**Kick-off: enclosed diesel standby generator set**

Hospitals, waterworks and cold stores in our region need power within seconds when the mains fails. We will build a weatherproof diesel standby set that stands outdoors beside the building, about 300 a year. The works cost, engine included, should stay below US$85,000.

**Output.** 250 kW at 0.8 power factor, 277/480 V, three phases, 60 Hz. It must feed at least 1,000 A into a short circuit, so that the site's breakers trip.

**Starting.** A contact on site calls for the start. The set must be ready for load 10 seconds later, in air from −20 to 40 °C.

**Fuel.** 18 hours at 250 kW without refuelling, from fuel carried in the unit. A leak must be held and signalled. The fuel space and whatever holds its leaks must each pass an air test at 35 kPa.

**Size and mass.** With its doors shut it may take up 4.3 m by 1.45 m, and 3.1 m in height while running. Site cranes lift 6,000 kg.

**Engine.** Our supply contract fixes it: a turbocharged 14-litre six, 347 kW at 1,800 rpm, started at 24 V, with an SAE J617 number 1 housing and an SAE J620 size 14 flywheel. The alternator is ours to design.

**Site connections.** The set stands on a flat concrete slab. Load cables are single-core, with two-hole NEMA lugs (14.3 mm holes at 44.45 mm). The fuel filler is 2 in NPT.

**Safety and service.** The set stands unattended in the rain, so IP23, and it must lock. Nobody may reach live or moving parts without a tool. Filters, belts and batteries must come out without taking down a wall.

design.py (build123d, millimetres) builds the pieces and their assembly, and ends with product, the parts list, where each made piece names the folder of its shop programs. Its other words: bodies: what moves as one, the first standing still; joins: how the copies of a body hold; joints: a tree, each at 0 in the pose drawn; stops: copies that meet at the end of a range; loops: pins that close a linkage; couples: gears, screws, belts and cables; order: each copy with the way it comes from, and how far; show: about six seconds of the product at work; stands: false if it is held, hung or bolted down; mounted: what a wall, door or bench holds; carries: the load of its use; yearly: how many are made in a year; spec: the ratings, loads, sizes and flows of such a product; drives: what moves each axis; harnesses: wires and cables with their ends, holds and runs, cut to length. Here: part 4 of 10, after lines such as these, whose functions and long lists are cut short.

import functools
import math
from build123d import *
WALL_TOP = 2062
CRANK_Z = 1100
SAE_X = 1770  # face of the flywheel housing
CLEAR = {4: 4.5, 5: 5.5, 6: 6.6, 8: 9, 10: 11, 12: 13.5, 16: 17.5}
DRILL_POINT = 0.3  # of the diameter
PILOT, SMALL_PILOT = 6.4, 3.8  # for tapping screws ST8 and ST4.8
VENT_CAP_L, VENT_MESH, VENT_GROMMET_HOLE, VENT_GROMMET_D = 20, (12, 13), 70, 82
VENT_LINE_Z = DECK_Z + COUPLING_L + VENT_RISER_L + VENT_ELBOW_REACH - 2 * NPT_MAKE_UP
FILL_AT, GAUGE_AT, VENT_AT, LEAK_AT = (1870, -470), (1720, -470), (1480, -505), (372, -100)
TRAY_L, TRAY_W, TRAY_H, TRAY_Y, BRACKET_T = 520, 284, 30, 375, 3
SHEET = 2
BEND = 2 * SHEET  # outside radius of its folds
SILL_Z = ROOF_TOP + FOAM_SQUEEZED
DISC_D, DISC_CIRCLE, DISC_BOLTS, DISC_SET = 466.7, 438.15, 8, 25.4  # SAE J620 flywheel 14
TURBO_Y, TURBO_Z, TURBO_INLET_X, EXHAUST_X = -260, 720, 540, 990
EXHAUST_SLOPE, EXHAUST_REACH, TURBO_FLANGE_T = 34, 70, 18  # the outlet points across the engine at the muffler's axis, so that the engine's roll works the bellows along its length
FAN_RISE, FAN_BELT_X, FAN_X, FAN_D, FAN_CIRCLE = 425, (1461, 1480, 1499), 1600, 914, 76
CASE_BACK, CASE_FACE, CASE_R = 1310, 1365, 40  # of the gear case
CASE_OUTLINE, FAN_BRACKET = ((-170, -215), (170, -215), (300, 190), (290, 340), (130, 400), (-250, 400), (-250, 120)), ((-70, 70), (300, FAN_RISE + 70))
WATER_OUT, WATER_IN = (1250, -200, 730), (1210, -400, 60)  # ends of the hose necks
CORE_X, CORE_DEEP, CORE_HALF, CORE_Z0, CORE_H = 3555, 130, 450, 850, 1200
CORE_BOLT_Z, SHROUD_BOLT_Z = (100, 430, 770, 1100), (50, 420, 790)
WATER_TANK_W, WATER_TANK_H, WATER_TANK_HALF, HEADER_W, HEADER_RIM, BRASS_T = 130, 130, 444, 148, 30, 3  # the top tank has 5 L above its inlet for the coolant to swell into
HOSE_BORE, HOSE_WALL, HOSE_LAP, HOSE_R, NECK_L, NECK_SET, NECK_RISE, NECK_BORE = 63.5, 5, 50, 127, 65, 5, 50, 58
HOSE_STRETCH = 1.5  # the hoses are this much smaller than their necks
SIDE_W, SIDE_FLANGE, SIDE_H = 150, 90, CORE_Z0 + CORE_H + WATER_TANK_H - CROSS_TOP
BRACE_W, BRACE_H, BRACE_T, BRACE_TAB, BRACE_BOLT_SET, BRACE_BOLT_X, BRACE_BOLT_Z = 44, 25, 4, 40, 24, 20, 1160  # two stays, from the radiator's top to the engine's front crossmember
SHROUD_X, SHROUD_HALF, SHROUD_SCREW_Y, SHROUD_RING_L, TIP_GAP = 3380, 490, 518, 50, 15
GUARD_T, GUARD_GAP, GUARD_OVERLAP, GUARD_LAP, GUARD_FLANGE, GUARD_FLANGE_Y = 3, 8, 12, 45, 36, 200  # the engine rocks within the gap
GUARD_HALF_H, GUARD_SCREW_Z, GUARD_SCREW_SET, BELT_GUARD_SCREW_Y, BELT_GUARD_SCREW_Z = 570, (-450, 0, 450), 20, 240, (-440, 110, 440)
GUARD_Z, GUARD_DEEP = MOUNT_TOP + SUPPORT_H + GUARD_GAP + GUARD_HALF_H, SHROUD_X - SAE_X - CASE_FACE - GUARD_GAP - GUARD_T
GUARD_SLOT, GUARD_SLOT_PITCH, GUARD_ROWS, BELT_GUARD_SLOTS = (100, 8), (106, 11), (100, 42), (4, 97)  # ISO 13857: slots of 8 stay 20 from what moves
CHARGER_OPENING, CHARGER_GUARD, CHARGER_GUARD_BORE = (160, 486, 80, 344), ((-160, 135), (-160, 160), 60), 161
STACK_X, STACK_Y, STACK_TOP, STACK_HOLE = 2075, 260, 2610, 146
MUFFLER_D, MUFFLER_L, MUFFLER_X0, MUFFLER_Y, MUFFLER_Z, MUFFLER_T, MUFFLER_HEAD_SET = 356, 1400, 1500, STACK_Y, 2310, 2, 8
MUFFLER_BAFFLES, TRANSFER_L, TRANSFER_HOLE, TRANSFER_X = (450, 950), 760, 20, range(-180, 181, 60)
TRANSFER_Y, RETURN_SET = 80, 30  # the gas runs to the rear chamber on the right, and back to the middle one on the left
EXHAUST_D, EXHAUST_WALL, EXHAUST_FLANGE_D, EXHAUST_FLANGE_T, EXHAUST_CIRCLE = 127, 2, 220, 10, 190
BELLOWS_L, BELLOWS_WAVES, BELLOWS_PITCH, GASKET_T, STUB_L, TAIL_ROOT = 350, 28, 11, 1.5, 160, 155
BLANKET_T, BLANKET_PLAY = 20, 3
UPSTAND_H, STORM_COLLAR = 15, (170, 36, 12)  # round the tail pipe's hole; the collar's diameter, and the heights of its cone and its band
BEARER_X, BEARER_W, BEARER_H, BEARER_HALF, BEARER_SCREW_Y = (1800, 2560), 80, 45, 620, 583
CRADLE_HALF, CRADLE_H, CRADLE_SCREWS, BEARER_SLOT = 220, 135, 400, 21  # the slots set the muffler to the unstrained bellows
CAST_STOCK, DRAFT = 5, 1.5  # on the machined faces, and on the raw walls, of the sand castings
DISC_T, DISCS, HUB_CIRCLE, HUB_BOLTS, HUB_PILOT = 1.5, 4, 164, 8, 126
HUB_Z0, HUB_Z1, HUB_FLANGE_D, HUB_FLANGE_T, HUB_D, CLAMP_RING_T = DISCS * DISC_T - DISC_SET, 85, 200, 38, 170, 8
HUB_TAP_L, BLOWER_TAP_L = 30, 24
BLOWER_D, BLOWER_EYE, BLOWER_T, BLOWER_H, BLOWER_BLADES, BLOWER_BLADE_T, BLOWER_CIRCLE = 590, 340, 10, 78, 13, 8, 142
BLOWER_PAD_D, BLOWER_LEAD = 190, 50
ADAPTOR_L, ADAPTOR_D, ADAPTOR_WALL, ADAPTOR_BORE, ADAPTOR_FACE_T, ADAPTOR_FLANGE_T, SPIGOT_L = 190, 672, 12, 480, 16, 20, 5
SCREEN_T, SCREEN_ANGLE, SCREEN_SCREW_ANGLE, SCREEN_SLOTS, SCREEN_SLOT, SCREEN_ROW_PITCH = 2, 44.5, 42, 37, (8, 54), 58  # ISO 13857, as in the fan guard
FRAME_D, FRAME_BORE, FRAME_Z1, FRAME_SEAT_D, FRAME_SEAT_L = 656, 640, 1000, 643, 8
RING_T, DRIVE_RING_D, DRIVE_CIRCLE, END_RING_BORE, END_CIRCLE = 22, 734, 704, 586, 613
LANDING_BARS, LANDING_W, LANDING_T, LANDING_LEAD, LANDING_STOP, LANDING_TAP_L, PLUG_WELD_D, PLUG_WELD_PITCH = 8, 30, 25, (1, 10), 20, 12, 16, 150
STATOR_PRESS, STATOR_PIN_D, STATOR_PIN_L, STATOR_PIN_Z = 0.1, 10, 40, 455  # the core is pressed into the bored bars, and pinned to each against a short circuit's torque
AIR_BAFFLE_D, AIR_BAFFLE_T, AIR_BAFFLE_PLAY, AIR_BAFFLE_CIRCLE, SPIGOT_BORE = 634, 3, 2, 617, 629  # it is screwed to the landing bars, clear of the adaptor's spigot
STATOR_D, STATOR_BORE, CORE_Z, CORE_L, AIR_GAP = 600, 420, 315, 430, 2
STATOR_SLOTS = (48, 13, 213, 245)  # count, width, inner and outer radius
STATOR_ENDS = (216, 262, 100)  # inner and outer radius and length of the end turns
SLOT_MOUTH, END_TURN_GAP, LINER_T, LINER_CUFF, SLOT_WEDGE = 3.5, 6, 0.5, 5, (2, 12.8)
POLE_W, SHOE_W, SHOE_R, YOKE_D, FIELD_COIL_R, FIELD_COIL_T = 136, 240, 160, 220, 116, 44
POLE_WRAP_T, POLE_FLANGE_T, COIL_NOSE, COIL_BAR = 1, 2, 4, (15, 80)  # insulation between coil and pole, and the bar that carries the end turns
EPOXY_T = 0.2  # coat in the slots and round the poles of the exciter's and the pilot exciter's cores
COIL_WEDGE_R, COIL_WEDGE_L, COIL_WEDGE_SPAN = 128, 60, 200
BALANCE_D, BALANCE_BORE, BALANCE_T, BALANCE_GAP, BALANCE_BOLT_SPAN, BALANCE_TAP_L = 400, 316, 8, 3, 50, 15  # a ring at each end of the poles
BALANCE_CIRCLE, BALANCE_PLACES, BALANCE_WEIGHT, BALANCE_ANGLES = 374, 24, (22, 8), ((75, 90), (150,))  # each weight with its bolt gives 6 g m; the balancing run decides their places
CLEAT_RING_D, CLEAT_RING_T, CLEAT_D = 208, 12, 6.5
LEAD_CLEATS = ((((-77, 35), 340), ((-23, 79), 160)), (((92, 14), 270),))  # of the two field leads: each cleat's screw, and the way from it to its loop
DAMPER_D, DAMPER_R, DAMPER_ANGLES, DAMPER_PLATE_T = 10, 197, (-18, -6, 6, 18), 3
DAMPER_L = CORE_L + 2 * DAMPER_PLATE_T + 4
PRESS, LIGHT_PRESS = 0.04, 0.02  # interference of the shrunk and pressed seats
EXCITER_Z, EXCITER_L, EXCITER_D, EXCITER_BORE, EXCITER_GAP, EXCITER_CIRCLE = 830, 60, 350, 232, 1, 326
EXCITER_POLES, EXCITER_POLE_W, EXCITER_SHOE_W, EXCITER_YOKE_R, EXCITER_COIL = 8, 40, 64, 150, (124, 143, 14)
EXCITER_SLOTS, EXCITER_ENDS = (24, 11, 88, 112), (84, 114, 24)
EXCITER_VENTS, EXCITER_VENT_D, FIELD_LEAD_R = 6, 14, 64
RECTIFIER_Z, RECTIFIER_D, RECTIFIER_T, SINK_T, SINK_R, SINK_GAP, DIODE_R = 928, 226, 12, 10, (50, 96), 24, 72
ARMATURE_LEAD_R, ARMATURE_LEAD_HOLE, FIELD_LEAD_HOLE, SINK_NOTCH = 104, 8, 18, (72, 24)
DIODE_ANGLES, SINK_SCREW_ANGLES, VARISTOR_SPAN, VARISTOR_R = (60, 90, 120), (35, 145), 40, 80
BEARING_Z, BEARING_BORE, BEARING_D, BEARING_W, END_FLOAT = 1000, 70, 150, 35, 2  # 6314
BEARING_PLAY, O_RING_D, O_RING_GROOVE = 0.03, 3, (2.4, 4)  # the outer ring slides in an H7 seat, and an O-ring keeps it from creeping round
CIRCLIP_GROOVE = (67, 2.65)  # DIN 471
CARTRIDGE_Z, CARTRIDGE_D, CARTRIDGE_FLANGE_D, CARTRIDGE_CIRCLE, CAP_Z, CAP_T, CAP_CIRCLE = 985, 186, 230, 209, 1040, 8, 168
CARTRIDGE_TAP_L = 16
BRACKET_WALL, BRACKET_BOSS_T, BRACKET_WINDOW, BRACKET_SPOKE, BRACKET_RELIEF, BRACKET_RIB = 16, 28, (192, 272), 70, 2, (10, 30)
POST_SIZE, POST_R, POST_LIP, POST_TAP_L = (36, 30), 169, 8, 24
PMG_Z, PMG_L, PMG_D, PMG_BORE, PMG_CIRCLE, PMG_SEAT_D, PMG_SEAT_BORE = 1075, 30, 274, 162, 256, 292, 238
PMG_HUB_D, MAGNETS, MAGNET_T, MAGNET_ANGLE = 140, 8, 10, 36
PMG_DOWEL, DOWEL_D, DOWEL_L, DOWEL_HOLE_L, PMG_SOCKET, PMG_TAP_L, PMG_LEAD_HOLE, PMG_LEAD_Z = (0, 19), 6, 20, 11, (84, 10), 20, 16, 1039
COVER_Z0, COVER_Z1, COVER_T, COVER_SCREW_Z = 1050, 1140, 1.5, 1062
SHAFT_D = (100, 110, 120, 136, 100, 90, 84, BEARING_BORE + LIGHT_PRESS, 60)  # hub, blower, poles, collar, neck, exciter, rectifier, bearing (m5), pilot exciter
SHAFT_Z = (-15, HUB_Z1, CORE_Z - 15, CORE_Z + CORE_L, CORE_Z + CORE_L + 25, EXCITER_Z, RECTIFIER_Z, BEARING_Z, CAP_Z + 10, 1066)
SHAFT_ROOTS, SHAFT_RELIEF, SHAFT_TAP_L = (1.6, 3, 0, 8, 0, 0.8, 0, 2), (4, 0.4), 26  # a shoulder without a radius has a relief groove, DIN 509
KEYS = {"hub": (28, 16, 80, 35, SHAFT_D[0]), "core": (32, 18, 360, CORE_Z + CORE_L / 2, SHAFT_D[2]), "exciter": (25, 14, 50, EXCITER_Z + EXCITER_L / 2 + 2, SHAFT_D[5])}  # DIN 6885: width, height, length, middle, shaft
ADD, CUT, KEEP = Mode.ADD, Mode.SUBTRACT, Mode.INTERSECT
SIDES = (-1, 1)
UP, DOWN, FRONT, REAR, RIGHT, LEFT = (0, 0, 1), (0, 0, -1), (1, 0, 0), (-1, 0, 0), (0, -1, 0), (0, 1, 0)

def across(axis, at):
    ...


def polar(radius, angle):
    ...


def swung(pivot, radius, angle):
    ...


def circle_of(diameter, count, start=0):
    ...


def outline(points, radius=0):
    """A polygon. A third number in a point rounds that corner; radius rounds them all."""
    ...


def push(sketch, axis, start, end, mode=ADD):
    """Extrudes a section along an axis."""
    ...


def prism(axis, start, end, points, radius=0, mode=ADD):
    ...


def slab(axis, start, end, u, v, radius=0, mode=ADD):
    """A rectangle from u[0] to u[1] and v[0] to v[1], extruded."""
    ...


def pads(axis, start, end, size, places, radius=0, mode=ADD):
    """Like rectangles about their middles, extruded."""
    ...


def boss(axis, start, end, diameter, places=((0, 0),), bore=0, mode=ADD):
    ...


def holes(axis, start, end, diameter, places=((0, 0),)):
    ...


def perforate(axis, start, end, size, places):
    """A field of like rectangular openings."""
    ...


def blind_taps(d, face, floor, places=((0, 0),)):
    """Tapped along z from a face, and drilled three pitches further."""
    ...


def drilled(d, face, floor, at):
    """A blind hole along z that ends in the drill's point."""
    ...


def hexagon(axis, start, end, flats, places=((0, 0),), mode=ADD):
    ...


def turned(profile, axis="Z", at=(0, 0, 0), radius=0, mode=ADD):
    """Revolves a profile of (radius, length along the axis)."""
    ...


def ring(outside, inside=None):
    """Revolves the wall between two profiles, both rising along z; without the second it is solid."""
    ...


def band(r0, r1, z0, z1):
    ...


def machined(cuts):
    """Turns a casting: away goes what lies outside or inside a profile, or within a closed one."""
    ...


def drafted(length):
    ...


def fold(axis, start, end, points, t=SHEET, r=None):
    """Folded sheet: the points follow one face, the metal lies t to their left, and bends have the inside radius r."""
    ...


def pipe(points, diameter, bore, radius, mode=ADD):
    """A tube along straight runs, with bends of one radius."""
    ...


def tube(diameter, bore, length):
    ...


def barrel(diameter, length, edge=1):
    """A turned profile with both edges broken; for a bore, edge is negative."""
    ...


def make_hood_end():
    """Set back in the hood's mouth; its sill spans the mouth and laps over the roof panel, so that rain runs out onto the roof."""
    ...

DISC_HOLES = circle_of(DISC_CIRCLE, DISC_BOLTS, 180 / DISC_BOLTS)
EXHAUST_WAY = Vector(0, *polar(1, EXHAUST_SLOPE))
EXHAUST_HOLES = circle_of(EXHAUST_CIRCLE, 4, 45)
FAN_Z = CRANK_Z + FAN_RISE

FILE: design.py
def make_fan_shroud():
    deep, wide = CORE_X - SIDE_W / 2 - SHROUD_X, CORE_HALF + SIDE_FLANGE
    with BuildPart() as shroud:
        fold("Z", BEND, CORE_H - BEND, [(deep - SHEET, wide), (deep - SHEET, SHROUD_HALF), (0, SHROUD_HALF), (0, -SHROUD_HALF), (deep - SHEET, -SHROUD_HALF), (deep - SHEET, -wide)])
        fold("Y", BEND - SHROUD_HALF, SHROUD_HALF - BEND, [(deep, CORE_H), (0, CORE_H), (0, 0), (deep, 0)])
        holes("X", 0, SHEET, FAN_D + 2 * TIP_GAP, [(0, FAN_Z - CORE_Z0)])
        holes("X", deep - SHEET, deep, CLEAR[8], [(side * SHROUD_SCREW_Y, z) for side in SIDES for z in (*SHROUD_BOLT_Z, BRACE_BOLT_Z)])
        holes("Y", -SHROUD_HALF, SHROUD_HALF, PILOT, [(GUARD_LAP / 2, GUARD_Z - CORE_Z0 + z) for z in GUARD_SCREW_Z])
    return shroud.part


def make_shroud_ring():
    bore = FAN_D + 2 * TIP_GAP
    return tube(bore + 2 * SHEET, bore, SHROUD_RING_L)


def guard_slots(middle, columns, rows):
    return [(middle[0] + (i + 0.5 - columns / 2) * GUARD_SLOT_PITCH[0], middle[1] + (k + 0.5 - rows / 2) * GUARD_SLOT_PITCH[1]) for i in range(columns) for k in range(rows)]


def belt_guard_screws(side):
    return [(side * (SHROUD_HALF + GUARD_SCREW_SET), z) for z in BELT_GUARD_SCREW_Z] + [(side * BELT_GUARD_SCREW_Y, k * (GUARD_HALF_H - GUARD_SCREW_SET)) for k in SIDES]


GUARD_FLANGE_HOLES = sorted({(y, k * z) for y, z in belt_guard_screws(-1) for k in SIDES})


def make_fan_guard():
    """One half of the slotted cage round the fan and the belts, from the back of the shroud. The other half is the same, upside down."""
    wide, high, back, bend = SHROUD_HALF + GUARD_T, GUARD_HALF_H, -GUARD_DEEP, 2 * GUARD_T
    with BuildPart() as guard:
        fold("X", back + bend, -1, [(-1, high), (-wide, high), (-wide, -high), (-1, -high)], GUARD_T)
        fold("Z", bend - high, high - bend, [(GUARD_LAP, -SHROUD_HALF), (back, -SHROUD_HALF), (back, -SHROUD_HALF - GUARD_FLANGE)], GUARD_T)
        for k in SIDES:
            fold("Y", bend - wide, -GUARD_FLANGE_Y, [(-1, k * high), (back, k * high), (back, k * (high - GUARD_FLANGE))][::k], GUARD_T)
        holes("Y", -wide, -SHROUD_HALF, CLEAR[8], [(GUARD_LAP / 2, z) for z in GUARD_SCREW_Z])
        holes("X", back, back + GUARD_T, 6, GUARD_FLANGE_HOLES)  # M6
        perforate("Y", -wide, -SHROUD_HALF, GUARD_SLOT, guard_slots(((back + bend) / 2, 0), 2, GUARD_ROWS[0]))
        perforate("Z", -high, high, GUARD_SLOT, guard_slots(((back + bend) / 2, (bend - wide) / 2), 2, GUARD_ROWS[1]))
    return guard.part


def engine_opening(more=0):
    """What the belt guards leave free: it laps the gear case, and clears the fan's bracket and the charging alternator's swing."""
    (y0, y1), (z0, z1) = FAN_BRACKET
    with BuildSketch(mode=Mode.PRIVATE) as opening:
        for points, radius, grown in ((CASE_OUTLINE, CASE_R, -GUARD_OVERLAP), (band(-170, 170, -300, 0), CASE_R, -GUARD_OVERLAP), (band(y0, y1, z0, z1), 30, GUARD_GAP), (band(*CHARGER_OPENING), 60, 0)):
            add(offset(outline(points, radius), grown + more, mode=Mode.PRIVATE) if grown + more else outline(points, radius))
    return opening.sketch


def belt_guard(side):
    """Half of the cage's back, about the crank's axis. With five screws out it slides away through the door."""
    rise, margin = GUARD_Z - CRANK_Z, engine_opening(GUARD_OVERLAP).face()
    field = guard_slots((side * (SHROUD_HALF - BELT_GUARD_SLOTS[0] * GUARD_SLOT_PITCH[0] / 2), rise), *BELT_GUARD_SLOTS)
    with BuildPart() as guard:
        slab("X", 0, GUARD_T, sorted((side, side * (SHROUD_HALF + GUARD_FLANGE))), (rise - GUARD_HALF_H, rise + GUARD_HALF_H), 5)
        push(engine_opening(), "X", 0, GUARD_T, CUT)
        holes("X", 0, GUARD_T, CLEAR[6], [(y, rise + z) for y, z in belt_guard_screws(side)])
        perforate("X", 0, GUARD_T, GUARD_SLOT, [(y, z) for y, z in field if not margin.is_inside((y - side * GUARD_SLOT[0] / 2, z))])
    return guard.part


def make_belt_guard_right():
    return belt_guard(-1)


def make_belt_guard_left():
    return belt_guard(1)


NECK_X = CORE_X - WATER_TANK_W / 2 - NECK_L
NECK_Z = (CORE_Z0 + CORE_H + NECK_RISE, CORE_Z0 - NECK_RISE)


def coolant_way(port, neck_z):
    """One elbow hose from the engine's neck to the radiator's; its length takes up the engine's rocking."""
    x, y, z = SAE_X + port[0], port[1], CRANK_Z + port[2]
    return [(x, y, z + math.copysign(HOSE_LAP, z - neck_z)), (x, y, neck_z), (NECK_X + HOSE_LAP, y, neck_z)]


COOLANT_WAYS = [coolant_way(port, z) for port, z in zip((WATER_OUT, WATER_IN), NECK_Z)]


def coolant_hose(points):
    with BuildPart() as hose:
        pipe(points, HOSE_BORE + 2 * HOSE_WALL, HOSE_BORE - HOSE_STRETCH, HOSE_R)
    return hose.part


# Exhaust
INLET_X = SAE_X + EXHAUST_X
BEARER_Z = WALL_TOP + SHEET
TAIL_L = STACK_TOP - MUFFLER_Z - TAIL_ROOT


def make_muffler_shell():
    """Its seam lies toward +y, opposite the inlet."""
    r = EXHAUST_D / 2 + 0.15
    edge = math.sqrt((MUFFLER_D / 2 - MUFFLER_T) ** 2 - r**2)
    with BuildPart() as shell:
        boss("X", 0, MUFFLER_L, MUFFLER_D, bore=MUFFLER_D - 2 * MUFFLER_T)
        for x, angle in ((INLET_X, 180), (STACK_X, 90 - EXHAUST_SLOPE)):  # cut in the flat, so their edges stand square to the shell
            for out in (edge - 4, MUFFLER_D / 2 + 2):
                with BuildSketch(Plane((0, 0, 0), FRONT, (0, *polar(1, angle))).offset(out)):
                    with Locations((x - MUFFLER_X0, 0)):
                        Ellipse(r, r * out / edge)
            loft(mode=CUT)
    return shell.part


def make_muffler_head():
    return tube(MUFFLER_D - 2 * MUFFLER_T - 0.1, 0, BRACKET_T)


def muffler_baffle(sides):
    with BuildPart() as baffle:
        add(make_muffler_head())
        holes("Z", 0, BRACKET_T, EXHAUST_D + 0.1, [(0, side * TRANSFER_Y) for side in sides])
    return baffle.part


def make_muffler_baffle():
    return muffler_baffle([1])


def make_return_baffle():
    return muffler_baffle(SIDES)


def make_transfer_tube():
    with BuildPart() as transfer:
        boss("X", -TRANSFER_L / 2, TRANSFER_L / 2, EXHAUST_D, bore=EXHAUST_D - 2 * EXHAUST_WALL)
        for axis in "YZ":
            holes(axis, -EXHAUST_D, EXHAUST_D, TRANSFER_HOLE, [(x, 0) for x in TRANSFER_X])
    return transfer.part


def make_muffler_stub():
    return tube(EXHAUST_D, EXHAUST_D - 2 * EXHAUST_WALL, STUB_L)


def make_tail_pipe():
    return tube(EXHAUST_D, EXHAUST_D - 2 * EXHAUST_WALL, TAIL_L)


def make_muffler_flange():
    with BuildPart() as flange:
        boss("Z", 0, EXHAUST_FLANGE_T, EXHAUST_FLANGE_D, bore=EXHAUST_D + 0.2)
        holes("Z", 0, EXHAUST_FLANGE_T, 10, EXHAUST_HOLES)  # M10
    return flange.part


def make_exhaust_bellows():
    r = EXHAUST_D / 2
    crests = [BELLOWS_L / 2 + BELLOWS_PITCH * (k - (BELLOWS_WAVES - 1) / 2) for k in range(BELLOWS_WAVES)]
    waves = [p for z in crests for p in ((r, z - 4.5), (r + 11, z - 1.5), (r + 11, z + 1.5), (r, z + 4.5))]
    with BuildPart() as bellows:
        turned([(r - 2, 0), (r, 0), *waves, (r, BELLOWS_L), (r - 2, BELLOWS_L)])
        for z in (0, BELLOWS_L - EXHAUST_FLANGE_T):
            boss("Z", z, z + EXHAUST_FLANGE_T, EXHAUST_FLANGE_D, bore=EXHAUST_D - 2)
        holes("Z", 0, BELLOWS_L, CLEAR[10], EXHAUST_HOLES)
    return bellows.part


def make_exhaust_gasket():
    with BuildPart() as gasket:
        boss("Z", 0, GASKET_T, EXHAUST_FLANGE_D, bore=EXHAUST_D)
        holes("Z", 0, GASKET_T, CLEAR[10], EXHAUST_HOLES)
    return gasket.part


def make_muffler_blanket():
    """Laced round the shell and over its ends, with openings for the inlet, the tail pipe and the cradles."""
    r = MUFFLER_D / 2 + BLANKET_T
    with BuildPart() as blanket:
        turned([(0, -BLANKET_T), (r, -BLANKET_T, BLANKET_T), (r, MUFFLER_L + BLANKET_T, BLANKET_T), (0, MUFFLER_L + BLANKET_T)], "X")
        holes("X", 0, MUFFLER_L, MUFFLER_D)
        with BuildSketch(Plane((INLET_X - MUFFLER_X0, 0, 0), FRONT, EXHAUST_WAY)):
            Circle(EXHAUST_FLANGE_D / 2 + BLANKET_PLAY)
        extrude(amount=-r, mode=CUT)
        holes("Z", 0, r, EXHAUST_D + 2 * BLANKET_PLAY, [(STACK_X - MUFFLER_X0, 0)])
        pads("Z", -r, BEARER_Z + BRACKET_T + CRADLE_H + BLANKET_PLAY - MUFFLER_Z, (BRACKET_T + 2 * BLANKET_PLAY, 2 * r), [(x + (BEARER_W / 2 - BRACKET_T) / 2 - MUFFLER_X0, 0) for x in BEARER_X], mode=CUT)
    return blanket.part


def make_rear_hood_end():
    with BuildPart() as end:
        add(make_hood_end())
        holes("X", 0, SHEET, VENT_GROMMET_HOLE, [(-VENT_AT[1], VENT_LINE_Z - SILL_Z)])  # for the tank's vent line
    return end.part


def make_stack_upstand():
    return tube(STACK_HOLE + 2 * SHEET, STACK_HOLE, UPSTAND_H)


def make_storm_collar():
    """It sheds the rain that runs down the tail pipe over the upstand."""
    r, (skirt, cone, high) = EXHAUST_D / 2, STORM_COLLAR
    with BuildPart() as collar:
        turned([(skirt / 2, 0), (skirt / 2, 1), (r + 1, cone + 0.6), (r + 1, cone + high), (r, cone + high), (r, cone)])
        slab("Y", -4, 4, (r + 0.5, r + 14), (cone + 2, cone + high))  # ears and pinch screw
        boss("Y", -8, 8, 6, [(r + 8, cone + 1 + high / 2)])
    return collar.part


def make_muffler_bearer():
    half = BEARER_W / 2
    with BuildPart() as bearer:
        fold("Y", -BEARER_HALF, BEARER_HALF, [(-half, BEARER_H), (-half, 0), (half, 0), (half, BEARER_H)], BRACKET_T)
        with BuildSketch():
            with Locations(*[(0, side * BEARER_SCREW_Y) for side in SIDES]):
                SlotOverall(BEARER_SLOT, CLEAR[8])
            with Locations(*[(0, MUFFLER_Y + k * CRADLE_SCREWS / 2) for k in SIDES]):
                SlotOverall(BEARER_SLOT, CLEAR[8], rotation=90)
        extrude(amount=BRACKET_T, mode=CUT)
    return bearer.part


def make_muffler_cradle():
    with BuildPart() as cradle:
        fold("Y", -CRADLE_HALF, CRADLE_HALF, [(-BEARER_W / 4, 0), (BEARER_W / 4, 0), (BEARER_W / 4, CRADLE_H)], BRACKET_T)
        holes("X", 0, BEARER_W, MUFFLER_D, [(0, MUFFLER_Z - BEARER_Z - BRACKET_T)])
        holes("Z", 0, BRACKET_T, CLEAR[8], [(0, k * CRADLE_SCREWS / 2) for k in SIDES])
    return cradle.part


RAIN_PIVOT = (-82, 4)


def make_rain_cap_collar():
    with BuildPart() as collar:
        boss("Z", -32, -6, EXHAUST_D + 5)
        for side in SIDES:
            prism("Y", side * 3.1, side * 7, [(-62, -32), (-62, -6), (-73, -6), (-73, 12), (-92, 12), (-92, -32)])
        slab("Y", -4, 4, (-92, -62), (-32, -22))
        boss("Y", -7, 7, 6, [RAIN_PIVOT])
        holes("Z", -32, 0, EXHAUST_D)
    return collar.part


def make_rain_flap():
    with BuildPart() as flap:
        boss("Z", 0, 2, EXHAUST_D + 10)
        prism("Y", -3, 3, [(20, 2), (20, 6), (-70, 12), (-104, 22), (-104, 8), (-88, -3), (-74, -3), (-70, 2)])
        holes("Y", -3, 3, 6.1, [RAIN_PIVOT])
    return flap.part


# Alternator: single bearing, four poles, brushless, with a permanent magnet pilot exciter
HUB_HOLES = circle_of(HUB_CIRCLE, HUB_BOLTS, 180 / HUB_BOLTS)
BLOWER_HOLES = circle_of(BLOWER_CIRCLE, 6)

DRIVE_HOLES = circle_of(DRIVE_CIRCLE, 12, 15)
END_HOLES = circle_of(END_CIRCLE, 8, 22.5)
EXCITER_HOLES = circle_of(EXCITER_CIRCLE, 4, 45)
CARTRIDGE_HOLES = circle_of(CARTRIDGE_CIRCLE, 4, 45)
CAP_HOLES = circle_of(CAP_CIRCLE, 4)
PMG_HOLES = circle_of(PMG_CIRCLE, 4, 45)
SINK_HOLES = [polar(DIODE_R, turn + angle) for turn in (0, 180) for angle in SINK_SCREW_ANGLES]
COVER_ANGLES = (90, 210, 330)
QUARTERS = (0, 90, 180, 270)
ROTOR_D = STATOR_BORE - 2 * AIR_GAP
SHAFT_END = SHAFT_Z[-1]
JACKING_HOLES = circle_of(END_CIRCLE, 2)
SCREEN_ANGLES = [turn + 45 + k * SCREEN_SCREW_ANGLE for turn in QUARTERS for k in SIDES]
LANDING_ANGLES = [(k + 0.5) * 360 / LANDING_BARS for k in range(LANDING_BARS)]
PLUG_WELD_Z = [CORE_Z + CORE_L / 2 + k * PLUG_WELD_PITCH for k in (-2, -1, 0, 1)]
AIR_BAFFLE_HOLES = [polar(AIR_BAFFLE_CIRCLE / 2, angle) for angle in LANDING_ANGLES]
STATOR_PIN_FLOOR = FRAME_D / 2 - STATOR_PIN_L - 2
DIODE_HOLES = [polar(DIODE_R, angle) for angle in DIODE_ANGLES]
SINK_TERMINALS = [(side * VARISTOR_R, VARISTOR_SPAN / 2) for side in SIDES]
ARMATURE_LEAD_HOLES = [polar(ARMATURE_LEAD_R, turn + angle) for turn in (0, 180) for angle in DIODE_ANGLES]
FIELD_LEAD_HOLES = circle_of(2 * FIELD_LEAD_R, 2)
DAMPER_HOLES = [polar(DAMPER_R, pole + angle) for pole in QUARTERS for angle in DAMPER_ANGLES]


def keyway_top(seat):
    return key_floor(seat) + KEYS[seat][1] + 0.4


def keyway(seat, start, end):
    slab("Z", start, end, (-KEYS[seat][0] / 2, KEYS[seat][0] / 2), (0, keyway_top(seat)), mode=CUT)


def radial_holes(diameter, start, end, z, angles):
    for angle in angles:
        way = Vector(*polar(1, angle))
        with Locations(Plane(origin=way * (start + end) / 2 + Vector(0, 0, z), z_dir=way)):
            Cylinder(diameter / 2, end - start, mode=CUT)


def spokes(count, wide, inner, outer, start=0):
    with BuildSketch(mode=Mode.PRIVATE) as sketch:
        with PolarLocations((inner + outer) / 2, count, start):
            Rectangle(outer - inner, wide)
    return sketch.sketch


def shaft_profile(sizes=SHAFT_D):
    """Each step has a chamfer of 1 on its edge, and a radius at its root unless a relief groove is cut there."""
    points = [(sizes[0] / 2 - 1.5, SHAFT_Z[0]), (sizes[0] / 2, SHAFT_Z[0] + 4)]
    for before, after, z, root in zip(sizes, sizes[1:], SHAFT_Z[1:], SHAFT_ROOTS):
        small, large, rise = min(before, after) / 2, max(before, after) / 2, 1 if after > before else -1
        points += [(small, z, root) if root else (small, z), (large - 1, z), (large, z + rise)][::rise]
    return points + barrel(sizes[-1], SHAFT_END, 1.5)[2:]


SHAFT_GROOVES = [band(min(before, after) / 2 - SHAFT_RELIEF[1], min(before, after) / 2 + 1, z, z + math.copysign(SHAFT_RELIEF[0], before - after))
                 for before, after, z, root in zip(SHAFT_D, SHAFT_D[1:], SHAFT_Z[1:], SHAFT_ROOTS) if not root]
SHAFT_GROOVES += [band(CIRCLIP_GROOVE[0] / 2, BEARING_BORE / 2 + 1, BEARING_Z + BEARING_W, BEARING_Z + BEARING_W + CIRCLIP_GROOVE[1])]


def key_floor(seat):
    _, high, _, _, shaft = KEYS[seat]
    return shaft / 2 - 0.6 * high


def make_shaft():
    with BuildPart() as shaft:
        ring(shaft_profile())
        for groove in SHAFT_GROOVES:
            turned(groove, mode=CUT)
        for seat, (wide, high, length, z, _) in KEYS.items():
            with BuildSketch(across("Y", key_floor(seat))):
                with Locations((0, z)):
                    SlotOverall(length, wide, rotation=90)
            extrude(amount=-high, mode=CUT)
        blind_taps(10, SHAFT_END, SHAFT_END - SHAFT_TAP_L)
        drilled(DOWEL_D - LIGHT_PRESS, SHAFT_END, SHAFT_END - DOWEL_HOLE_L, PMG_DOWEL)
    return shaft.part


def parallel_key(seat):
    wide, high, length, _, _ = KEYS[seat]
    with BuildPart() as key:
        with BuildSketch(across("Y", 0)):
            SlotOverall(length, wide, rotation=90)
        extrude(amount=-high)
    return key.part


def make_drive_disc():
    with BuildPart() as disc:
        boss("Z", 0, DISC_T, DISC_D - 0.1, bore=HUB_PILOT + 0.1)
        holes("Z", 0, DISC_T, CLEAR[12], DISC_HOLES)
        holes("Z", 0, DISC_T, CLEAR[16], HUB_HOLES)
    return disc.part


def make_clamp_ring():
    with BuildPart() as flange:
        boss("Z", 0, CLAMP_RING_T, HUB_FLANGE_D, bore=HUB_PILOT + 1)
        holes("Z", 0, CLAMP_RING_T, CLEAR[16], HUB_HOLES)
    return flange.part


HUB_FACE, HUB_BORE = HUB_Z0 - DISCS * DISC_T + 0.5, SHAFT_D[0] - PRESS
HUB_OUTSIDE = [(HUB_PILOT / 2 - 0.5, HUB_FACE), (HUB_PILOT / 2, HUB_FACE + 0.5), (HUB_PILOT / 2, HUB_Z0), (HUB_FLANGE_D / 2, HUB_Z0, 2), (HUB_FLANGE_D / 2, HUB_Z0 + HUB_FLANGE_T),
               (HUB_D / 2, HUB_Z0 + HUB_FLANGE_T + (HUB_FLANGE_D - HUB_D) / 2, 8), *barrel(HUB_D, HUB_Z1)[2:]]
HUB_INSIDE = [(HUB_BORE / 2 + 1, HUB_FACE), (HUB_BORE / 2, HUB_FACE + 1), *barrel(HUB_BORE, HUB_Z1, -2)[2:]]


def make_drive_hub():
    with BuildPart() as hub:
        ring(HUB_OUTSIDE, HUB_INSIDE)
        keyway("hub", HUB_FACE, HUB_Z1)
        blind_taps(16, HUB_Z0, HUB_Z0 + HUB_TAP_L, HUB_HOLES)
        blind_taps(10, HUB_Z1, HUB_Z1 - BLOWER_TAP_L, BLOWER_HOLES)
    return hub.part


def cast_rib(thick, base, side):
    """A drafted rib along x with fillets at its foot. It stands on z = base, and side is its outline in (x, z)."""
    top, reach = max(p[1] for p in side), [end(p[0] for p in side) for end in (min, max)]
    half = [(thick / 2 + 5, base - 2), (thick / 2 + 5, base), (thick / 2, base, 4), (thick / 2 - drafted(top - base), top)]
    with BuildPart(mode=Mode.PRIVATE) as rib:
        prism("X", *reach, half + [(-y, *rest) for y, *rest in half[::-1]])
        prism("Y", -2 * thick, 2 * thick, side, mode=KEEP)
    return rib.part


BLOWER_WEB = (-1.5, BLOWER_T + 1.5)  # thick enough to feed the blades' roots from the hub
BLOWER_SKIN = [(BLOWER_PAD_D / 2, -CAST_STOCK), (BLOWER_PAD_D / 2 + 12, BLOWER_WEB[0], 8), (BLOWER_D / 2 + CAST_STOCK, BLOWER_WEB[0]), (BLOWER_D / 2 + CAST_STOCK - 0.5, BLOWER_WEB[1]),
               (BLOWER_PAD_D / 2 + 12, BLOWER_WEB[1], 8), (BLOWER_PAD_D / 2, BLOWER_T + CAST_STOCK)]
BLOWER_CUTS = [("groove", band(0, BLOWER_EYE / 2 - 20, -2 * CAST_STOCK, 0)), ("groove", band(0, BLOWER_EYE / 2 - 20, BLOWER_T, BLOWER_T + 2 * CAST_STOCK)),
               ("inside", [(SHAFT_D[1] / 2 + 0.05, z) for z in (0, BLOWER_T)]), ("outside", [(BLOWER_D / 2, z) for z in (-CAST_STOCK, BLOWER_H)])]


def blower_casting():
    eye, tip, foot = BLOWER_EYE / 2, BLOWER_D / 2 - 2, BLOWER_WEB[1] - 2
    with BuildPart() as casting:
        ring(BLOWER_SKIN)
        blade = cast_rib(BLOWER_BLADE_T, BLOWER_WEB[1], [(eye, foot), (tip, foot), (tip - drafted(BLOWER_H), BLOWER_H, 6), (eye + BLOWER_LEAD, BLOWER_H, 15)])
        with PolarLocations(0, BLOWER_BLADES):
            add(blade)
    return casting.part


def make_blower():
    with BuildPart() as blower:
        add(blower_casting())
        machined(BLOWER_CUTS)
        keyway("hub", 0, BLOWER_T)
        holes("Z", 0, BLOWER_T, CLEAR[10], BLOWER_HOLES)
    return blower.part


def rotor_lamination():
    with BuildSketch(mode=Mode.PRIVATE) as lamination:
        add(spokes(4, SHOE_W, SHOE_R, ROTOR_D / 2 + 1))
        add(spokes(4, POLE_W, 0, SHOE_R))
        Circle(YOKE_D / 2)
        Circle(ROTOR_D / 2, mode=KEEP)
        with Locations(*DAMPER_HOLES):
            Circle(DAMPER_D / 2 + 0.05, mode=CUT)
        add(spokes(4, COIL_BAR[1] + 0.2, SHOE_R - 0.2, SHOE_R + COIL_BAR[0]), mode=CUT)
    return lamination.sketch


def make_rotor_core():
    with BuildPart() as core:
        push(rotor_lamination(), "Z", 0, CORE_L)
        holes("Z", 0, CORE_L, KEYS["core"][4] - PRESS)
        keyway("core", 0, CORE_L)
    return core.part


def make_damper_bar():
    return tube(DAMPER_D, 0, DAMPER_L)


def make_damper_plate():
    """Joins the damper bars of one pole."""
    with BuildPart() as plate:
        slab("Z", 0, DAMPER_PLATE_T, (SHOE_R + COIL_BAR[0] + 1, ROTOR_D / 2), (12 - SHOE_W / 2, SHOE_W / 2 - 12))
        boss("Z", 0, DAMPER_PLATE_T, ROTOR_D - 2, mode=KEEP)
        holes("Z", 0, DAMPER_PLATE_T, DAMPER_D + 0.1, [polar(DAMPER_R, angle) for angle in DAMPER_ANGLES])
    return plate.part


def round_pole(pole_w, length, inner, outer, build, mode=ADD):
    """The room within a distance of a pole that points along x, and of its rounded ends."""
    pads("X", inner, outer, (pole_w + 2 * build, length + 2 * (build + COIL_NOSE)), [(0, length / 2)], build + COIL_NOSE, mode)


def pole_coil(pole_w, length, inner, outer, thick, lining, flange):
    """Its start comes out at -y and its finish at +y. Seen from the pole's face, a coil is wound anticlockwise and a reverse coil clockwise."""
    with BuildPart() as coil:
        round_pole(pole_w, length, inner + flange[0], outer - flange[1], thick)
        round_pole(pole_w, length, inner, outer, lining, CUT)
    return coil.part


def make_field_coil():
    return pole_coil(POLE_W, CORE_L, FIELD_COIL_R, SHOE_R, FIELD_COIL_T, POLE_WRAP_T, (0, POLE_FLANGE_T))


def make_pole_insulation():
    """Aramid paper and glass cloth round the pole's body, and turned out under its shoe."""
    with BuildPart() as wrap:
        round_pole(POLE_W, CORE_L, FIELD_COIL_R - LINER_CUFF, SHOE_R, POLE_WRAP_T)
        round_pole(POLE_W, CORE_L, SHOE_R - POLE_FLANGE_T, SHOE_R, FIELD_COIL_T)
        round_pole(POLE_W, CORE_L, 0, SHOE_R, 0, CUT)
    return wrap.part


COIL_BAR_L = CORE_L + 2 * (FIELD_COIL_T + COIL_NOSE + BALANCE_GAP)
COIL_BAR_R, COIL_BAR_HOLES = SHOE_R + COIL_BAR[0] / 2, [(0, side * BALANCE_BOLT_SPAN / 2) for side in SIDES]
BALANCE_BOLTS = [swung(polar(COIL_BAR_R, turn), v, turn + 90) for turn in QUARTERS for _, v in COIL_BAR_HOLES]
BALANCE_HOLES = circle_of(BALANCE_CIRCLE, BALANCE_PLACES)


def make_coil_support_bar():
    """It passes through a pole's shoe, and its two ends hold the coil's end turns against their own spin."""
    with BuildPart() as bar:
        pads("Z", -COIL_BAR_L / 2, COIL_BAR_L / 2, COIL_BAR, [(0, 0)])
        for end in SIDES:
            blind_taps(6, end * COIL_BAR_L / 2, end * (COIL_BAR_L / 2 - BALANCE_TAP_L), COIL_BAR_HOLES)
    return bar.part


def make_balance_ring():
    """Bolted on the ends of the four support bars; it is not magnetic, and takes no flux from pole to pole."""
    with BuildPart() as hoop:
        boss("Z", 0, BALANCE_T, BALANCE_D, bore=BALANCE_BORE)
        holes("Z", 0, BALANCE_T, CLEAR[6], BALANCE_BOLTS)
        holes("Z", 0, BALANCE_T, 8, BALANCE_HOLES)  # M8
    return hoop.part


def make_balance_weight():
    return tube(BALANCE_WEIGHT[0], CLEAR[8], BALANCE_WEIGHT[1])


CLEAT_RING_INSIDE = barrel(SHAFT_D[3] - 2 * PRESS, CLEAT_RING_T, -1)
CLEAT_HOLES = [screw for lead in LEAD_CLEATS for screw, _ in lead]


def make_cleat_ring():
    """Pressed on the shaft's collar, it carries the field leads from the exciter to their coils."""
    with BuildPart() as carrier:
        ring([(CLEAT_RING_D / 2, z) for z in (0, CLEAT_RING_T)], CLEAT_RING_INSIDE)
        holes("Z", 0, CLEAT_RING_T, 6, CLEAT_HOLES)  # M6
    return carrier.part


COIL_FLANK = POLE_W / 2 + FIELD_COIL_T
COIL_WEDGE = [(COIL_FLANK, SHOE_R), (COIL_FLANK, COIL_WEDGE_R), (COIL_WEDGE_R, COIL_FLANK), (SHOE_R, COIL_FLANK), (SHOE_R, SHOE_W / 2), (SHOE_W / 2, SHOE_R)]


def make_coil_wedge():
    """Driven in under two pole tips, it holds the flanks of two coils against their own spin."""
    with BuildPart() as wedge:
        prism("Z", -COIL_WEDGE_L / 2, COIL_WEDGE_L / 2, COIL_WEDGE)
    return wedge.part


def slotted_core(diameter, bore, length, slots, mouth):
    boss("Z", 0, length, diameter, bore=bore)
    push(spokes(*slots), "Z", 0, length, CUT)
    push(spokes(slots[0], SLOT_MOUTH, *mouth), "Z", 0, length, CUT)


def coated(slots):
    count, wide, inner, outer = slots
    return count, wide - 2 * EPOXY_T, inner + EPOXY_T, outer - EPOXY_T


def slot_winding(length, slots, ends):
    inner, outer, reach = ends
    with BuildPart() as winding:
        push(spokes(*slots), "Z", -reach / 2, length + reach / 2)
        for start, end in ((-reach, -END_TURN_GAP), (length + END_TURN_GAP, length + reach)):
            turned([(inner, start), (outer, start), (outer, end), (inner, end)], radius=reach / 6)
    return winding.part


def stator_stack(diameter):
    with BuildPart() as stack:
        slotted_core(diameter, STATOR_BORE, CORE_L, STATOR_SLOTS, (STATOR_BORE / 2 - 1, STATOR_SLOTS[2] + 1))
    return stack.part


def make_stator_core():
    with BuildPart() as core:
        add(stator_stack(STATOR_D))
        radial_holes(STATOR_PIN_D, STATOR_PIN_FLOOR, STATOR_D / 2 + 1, STATOR_PIN_Z - CORE_Z, LANDING_ANGLES)
        with Locations(*[Plane((*polar(STATOR_PIN_FLOOR, angle), STATOR_PIN_Z - CORE_Z), z_dir=(*polar(-1, angle), 0)) for angle in LANDING_ANGLES]):
            Cone(STATOR_PIN_D / 2, 0, DRILL_POINT * STATOR_PIN_D, align=(Align.CENTER, Align.CENTER, Align.MIN), mode=CUT)
    return core.part


def make_slot_liner():
    _, wide, inner, outer = STATOR_SLOTS
    with BuildPart() as liner:
        fold("Z", -LINER_CUFF, CORE_L + LINER_CUFF, [(inner + SLOT_WEDGE[0], -wide / 2), (outer, -wide / 2), (outer, wide / 2), (inner + SLOT_WEDGE[0], wide / 2)], LINER_T)
    return liner.part


def make_slot_wedge():
    with BuildPart() as wedge:
        pads("Z", -LINER_CUFF, CORE_L + LINER_CUFF, SLOT_WEDGE, [(0, 0)])
    return wedge.part


def make_stator_winding():
    count, wide, inner, outer = STATOR_SLOTS
    return slot_winding(CORE_L, (count, wide - 2 * LINER_T, inner + SLOT_WEDGE[0], outer - 2 * LINER_T), STATOR_ENDS)


def make_exciter_rotor_core():
    r = EXCITER_BORE / 2 - EXCITER_GAP
    with BuildPart() as core:
        slotted_core(2 * r, KEYS["exciter"][4] - PRESS, EXCITER_L, EXCITER_SLOTS, (EXCITER_SLOTS[3] - 1, r + 1))
        keyway("exciter", 0, EXCITER_L)
        holes("Z", 0, EXCITER_L, EXCITER_VENT_D, circle_of(2 * FIELD_LEAD_R, EXCITER_VENTS))  # for air and the two field leads
    return core.part


def make_exciter_rotor_winding():
    return slot_winding(EXCITER_L, coated(EXCITER_SLOTS), EXCITER_ENDS)


def make_exciter_stator_core():
    r, start = EXCITER_BORE / 2, 180 / EXCITER_POLES
    with BuildPart() as core:
        boss("Z", 0, EXCITER_L, EXCITER_D, bore=2 * EXCITER_YOKE_R)
        push(spokes(EXCITER_POLES, EXCITER_POLE_W, r, EXCITER_YOKE_R + 2, start), "Z", 0, EXCITER_L)
        push(spokes(EXCITER_POLES, EXCITER_SHOE_W, r - 10, EXCITER_COIL[0], start), "Z", 0, EXCITER_L)
        holes("Z", 0, EXCITER_L, EXCITER_BORE)
        holes("Z", 0, EXCITER_L, CLEAR[8], EXCITER_HOLES)
    return core.part


def make_exciter_field_coil():
    return pole_coil(EXCITER_POLE_W, EXCITER_L, *EXCITER_COIL, EPOXY_T, (EPOXY_T, 0))


RECTIFIER_INSIDE = barrel(SHAFT_D[6] - 2 * PRESS, RECTIFIER_T, -1)


def make_rectifier_hub():
    with BuildPart() as hub:
        ring([(RECTIFIER_D / 2, z) for z in (0, RECTIFIER_T)], RECTIFIER_INSIDE)
        holes("Z", 0, RECTIFIER_T, 6, SINK_HOLES)  # M6
        holes("Z", 0, RECTIFIER_T, ARMATURE_LEAD_HOLE, ARMATURE_LEAD_HOLES)
        holes("Z", 0, RECTIFIER_T, FIELD_LEAD_HOLE, FIELD_LEAD_HOLES)
    return hub.part


def make_diode_heat_sink():
    inner, outer = SINK_R
    with BuildPart() as sink:
        boss("Z", 0, SINK_T, 2 * outer, bore=2 * inner)
        slab("Z", 0, SINK_T, (-outer, outer), (-outer, SINK_GAP / 2), mode=CUT)
        slab("Z", 0, SINK_T, (-SINK_NOTCH[0], 0), (-SINK_GAP, SINK_NOTCH[1]), 6, CUT)  # the field lead goes down here
        holes("Z", 0, SINK_T, CLEAR[6], SINK_HOLES[:2])
        holes("Z", 0, SINK_T, 8, DIODE_HOLES)  # M8
        holes("Z", 0, SINK_T, 5, SINK_TERMINALS)  # M5
    return sink.part


def make_stud_diode():
    with BuildPart() as diode:
        hexagon("Z", 0, 5, 17)
        turned([(0, -9), (4, -9), (4, 0), (7, 1), (7, 11), (2.5, 12), (2.5, 19), (0, 19)])
    return diode.part


def make_varistor():
    with BuildPart() as varistor:
        pads("Z", 0, 1.5, (12, VARISTOR_SPAN + 12), [(0, 0)], 4)
        pads("Z", 1.5, 14, (22, 24), [(0, 0)], 3)
        holes("Z", 0, 1.5, CLEAR[5], [(0, k * VARISTOR_SPAN / 2) for k in SIDES])
    return varistor.part


SEAT_R, SEAT_FLOOR, GREASE_R, SEAL_GAP = (BEARING_D + BEARING_PLAY) / 2, BEARING_Z - END_FLOAT, BEARING_D / 2 - 8, 0.5
CARTRIDGE_OUTSIDE = [(CARTRIDGE_FLANGE_D / 2 - 1, CARTRIDGE_Z), (CARTRIDGE_FLANGE_D / 2, CARTRIDGE_Z + 1), (CARTRIDGE_FLANGE_D / 2, FRAME_Z1), (CARTRIDGE_D / 2 - 0.03, FRAME_Z1), (CARTRIDGE_D / 2 - 0.03, CAP_Z - 2), (CARTRIDGE_D / 2 - 1, CAP_Z)]
CARTRIDGE_INSIDE = [(SHAFT_D[6] / 2 + SEAL_GAP, CARTRIDGE_Z), (SHAFT_D[6] / 2 + SEAL_GAP, SEAT_FLOOR - 5), (GREASE_R, SEAT_FLOOR - 5, 2), (GREASE_R, SEAT_FLOOR), (SEAT_R, SEAT_FLOOR, 1), (SEAT_R, CAP_Z - 1), (SEAT_R + 1, CAP_Z)]
CAP_TIP, O_RING_Z = BEARING_Z + BEARING_W + END_FLOAT, BEARING_Z + 12
CAP_OUTSIDE = [(BEARING_D / 2 - 0.05, CAP_TIP), (BEARING_D / 2 - 0.05, CAP_Z), (CARTRIDGE_D / 2 - 1, CAP_Z), *barrel(CARTRIDGE_D - 2, CAP_Z + CAP_T, 0.5)[2:]]
CAP_INSIDE = [(GREASE_R, CAP_TIP), (GREASE_R, CAP_Z + 1, 2), (BEARING_BORE / 2 + SEAL_GAP, CAP_Z + 1), (BEARING_BORE / 2 + SEAL_GAP, CAP_Z + CAP_T)]


def make_bearing_cartridge():
    with BuildPart() as cartridge:
        ring(CARTRIDGE_OUTSIDE, CARTRIDGE_INSIDE)
        holes("Z", *(O_RING_Z + side * O_RING_GROOVE[1] / 2 for side in SIDES), 2 * (SEAT_R + O_RING_GROOVE[0]))
        holes("Z", CARTRIDGE_Z, FRAME_Z1, 10, CARTRIDGE_HOLES)  # M10
        blind_taps(6, CAP_Z, CAP_Z - CARTRIDGE_TAP_L, CAP_HOLES)
    return cartridge.part


def make_bearing_cap():
    with BuildPart() as cap:
        ring(CAP_OUTSIDE, CAP_INSIDE)
        holes("Z", CAP_Z, CAP_Z + CAP_T, CLEAR[6], CAP_HOLES)
    return cap.part


def make_bearing_o_ring():
    with BuildPart() as seal:
        Torus((BEARING_D + O_RING_D) / 2, O_RING_D / 2)
    return seal.part


BRACKET_FACE, BRACKET_FLOOR, BRACKET_TOP, POST_SEAT = FRAME_Z1 + BRACKET_WALL, FRAME_Z1 + BRACKET_BOSS_T, PMG_Z + SPIGOT_L, EXCITER_Z + EXCITER_L
BRACKET_WEB, BRACKET_RIM, BRACKET_NOSE = (FRAME_Z1 + BRACKET_RELIEF, BRACKET_FACE - BRACKET_RELIEF), END_RING_BORE / 2 - 12, FRAME_Z1 - SPIGOT_L
BRACKET_SKIN = [(CARTRIDGE_FLANGE_D / 2 + 6, FRAME_Z1 - CAST_STOCK), (CARTRIDGE_FLANGE_D / 2 + 10, BRACKET_WEB[0], 4), (BRACKET_RIM, BRACKET_WEB[0], 4), (BRACKET_RIM + 2, BRACKET_NOSE - CAST_STOCK),
                (FRAME_D / 2 + CAST_STOCK - 0.5, BRACKET_NOSE - CAST_STOCK), (FRAME_D / 2 + CAST_STOCK, BRACKET_WEB[0]), (FRAME_D / 2 + CAST_STOCK - 0.5, BRACKET_FACE + CAST_STOCK), (BRACKET_RIM + 10, BRACKET_FACE + CAST_STOCK),
                (BRACKET_RIM + 6, BRACKET_WEB[1], 4), (PMG_SEAT_D / 2 + CAST_STOCK + 2, BRACKET_WEB[1], 8), (PMG_SEAT_D / 2 + CAST_STOCK, BRACKET_TOP + CAST_STOCK)]
BRACKET_CORE = [(CARTRIDGE_D / 2 - CAST_STOCK, FRAME_Z1 - CAST_STOCK), (CARTRIDGE_D / 2 - CAST_STOCK, BRACKET_FLOOR + CAST_STOCK), (PMG_SEAT_BORE / 2 - CAST_STOCK, BRACKET_FLOOR + CAST_STOCK, 5), (PMG_SEAT_BORE / 2 - CAST_STOCK, BRACKET_TOP + CAST_STOCK)]
BRACKET_CUTS = [
    ("groove", band(BRACKET_RIM, FRAME_D / 2 + 2 * CAST_STOCK, BRACKET_FACE, BRACKET_FACE + 3 * CAST_STOCK)),
    ("groove", band(0, PMG_SEAT_D / 2 + 2 * CAST_STOCK, BRACKET_TOP, BRACKET_TOP + 2 * CAST_STOCK)),
    ("outside", [(PMG_SEAT_D / 2, COVER_Z0 - 2), *barrel(PMG_SEAT_D, BRACKET_TOP)[2:]]),
    ("groove", band(BRACKET_RIM - 2, FRAME_D / 2 + 2 * CAST_STOCK, BRACKET_NOSE - 2 * CAST_STOCK, BRACKET_NOSE)),
    ("groove", band(0, CARTRIDGE_FLANGE_D / 2 + 15, FRAME_Z1 - 2 * CAST_STOCK, FRAME_Z1)),
    ("outside", [(END_RING_BORE / 2 - 1, BRACKET_NOSE), (END_RING_BORE / 2 - 0.05, BRACKET_NOSE + 1), (END_RING_BORE / 2 - 0.05, FRAME_Z1), (FRAME_D / 2, FRAME_Z1), (FRAME_D / 2, BRACKET_FACE)]),
    ("inside", [(EXCITER_D / 2 + 0.05, POST_SEAT - POST_LIP - 1), (EXCITER_D / 2 + 0.05, POST_SEAT)]),
    ("inside", [(CARTRIDGE_D / 2 + 1, FRAME_Z1), (CARTRIDGE_D / 2, FRAME_Z1 + 1), (CARTRIDGE_D / 2, BRACKET_FLOOR), (PMG_SEAT_BORE / 2, BRACKET_FLOOR), (PMG_SEAT_BORE / 2, PMG_Z), (PMG_D / 2 + 0.05, PMG_Z), (PMG_D / 2 + 0.05, BRACKET_TOP)]),
]


def end_bracket_casting():
    inner, outer = BRACKET_WEB
    with BuildPart() as casting:
        ring(BRACKET_SKIN, BRACKET_CORE)
        with BuildSketch(across("Z", inner)) as windows:  # air inlets
            Circle(BRACKET_WINDOW[1])
            Circle(BRACKET_WINDOW[0], mode=CUT)
            add(spokes(4, BRACKET_SPOKE, 0, FRAME_D / 2, 45), mode=CUT)
            fillet([v for v in windows.vertices() if min(abs(v.X), abs(v.Y)) > 1], 20)
        extrude(amount=outer - inner, taper=-2 * DRAFT, mode=CUT)
        high = inner - POST_SEAT + POST_LIP
        with BuildSketch(across("Z", inner)):  # posts for the exciter's stator
            with PolarLocations(POST_R, 4, 45):
                RectangleRounded(*(size + 2 * drafted(high) for size in POST_SIZE), 9)
        extrude(amount=-high, taper=DRAFT)
        fillet([edge for edge in casting.edges().filter_by_position(Axis.Z, inner - 0.01, inner + 0.01) if min(math.dist(tuple(edge @ 0.5)[:2], p) for p in circle_of(2 * POST_R, 4, 45)) < POST_SIZE[1]], 5)
        hub = PMG_SEAT_D / 2
        rib = cast_rib(BRACKET_RIB[0], outer, [(hub, outer - 2), (BRACKET_RIM, outer - 2), (BRACKET_RIM - 8, outer + 6), (hub, outer + BRACKET_RIB[1])])
        with PolarLocations(0, 4, 45):
            add(rib)
        roots = [edge for edge in casting.edges().filter_by_position(Axis.Z, outer + 0.01, COVER_Z0) if min(math.dist(tuple(edge @ 0.5)[:2], p) for p in circle_of(PMG_SEAT_D, 4, 45)) < 1.5 * BRACKET_RIB[0]]
        fillet(roots, 3)
    return casting.part


def make_end_bracket():
    with BuildPart() as bracket:
        add(end_bracket_casting())
        machined(BRACKET_CUTS)
        blind_taps(8, POST_SEAT, POST_SEAT + POST_TAP_L, EXCITER_HOLES)
        holes("Z", FRAME_Z1, BRACKET_FACE, CLEAR[10], END_HOLES)
        holes("Z", FRAME_Z1, BRACKET_FACE, 10, JACKING_HOLES)  # M10
        holes("Z", FRAME_Z1, BRACKET_FLOOR, CLEAR[10], CARTRIDGE_HOLES)
        blind_taps(6, PMG_Z, PMG_Z - PMG_TAP_L, PMG_HOLES)
        radial_holes(5, PMG_SEAT_BORE / 2 - 1, PMG_SEAT_D / 2 + 1, COVER_SCREW_Z, COVER_ANGLES)  # M5
        radial_holes(PMG_LEAD_HOLE, PMG_SEAT_BORE / 2 - 1, PMG_SEAT_D / 2 + 2 * CAST_STOCK, PMG_LEAD_Z, [90])
    return bracket.part


PMG_HUB_FACE = SHAFT_END - PMG_SOCKET[1]
PMG_HUB_OUTSIDE = [(PMG_SOCKET[0] / 2 - 1, PMG_HUB_FACE), (PMG_SOCKET[0] / 2, PMG_HUB_FACE + 1), (PMG_SOCKET[0] / 2, PMG_Z, 3), (PMG_HUB_D / 2, PMG_Z), (PMG_HUB_D / 2, PMG_Z + PMG_L)]
PMG_HUB_INSIDE = [(SHAFT_D[-1] / 2 + 1, PMG_HUB_FACE), (SHAFT_D[-1] / 2 + 0.02, PMG_HUB_FACE + 1), (SHAFT_D[-1] / 2 + 0.02, SHAFT_END, 1), (CLEAR[10] / 2, SHAFT_END), (CLEAR[10] / 2, PMG_Z + PMG_L)]


def make_pmg_hub():
    with BuildPart() as hub:
        ring(PMG_HUB_OUTSIDE, PMG_HUB_INSIDE)
        drilled(DOWEL_D + 0.1, SHAFT_END, SHAFT_END + DOWEL_HOLE_L, PMG_DOWEL)
    return hub.part


def make_pmg_magnet():
    with BuildPart() as magnet:
        with BuildSketch(Plane.XZ):
            with Locations((PMG_HUB_D / 2, 0)):
                Rectangle(MAGNET_T, PMG_L, align=Align.MIN)
        revolve(axis=Axis.Z, revolution_arc=MAGNET_ANGLE)
    return magnet.part
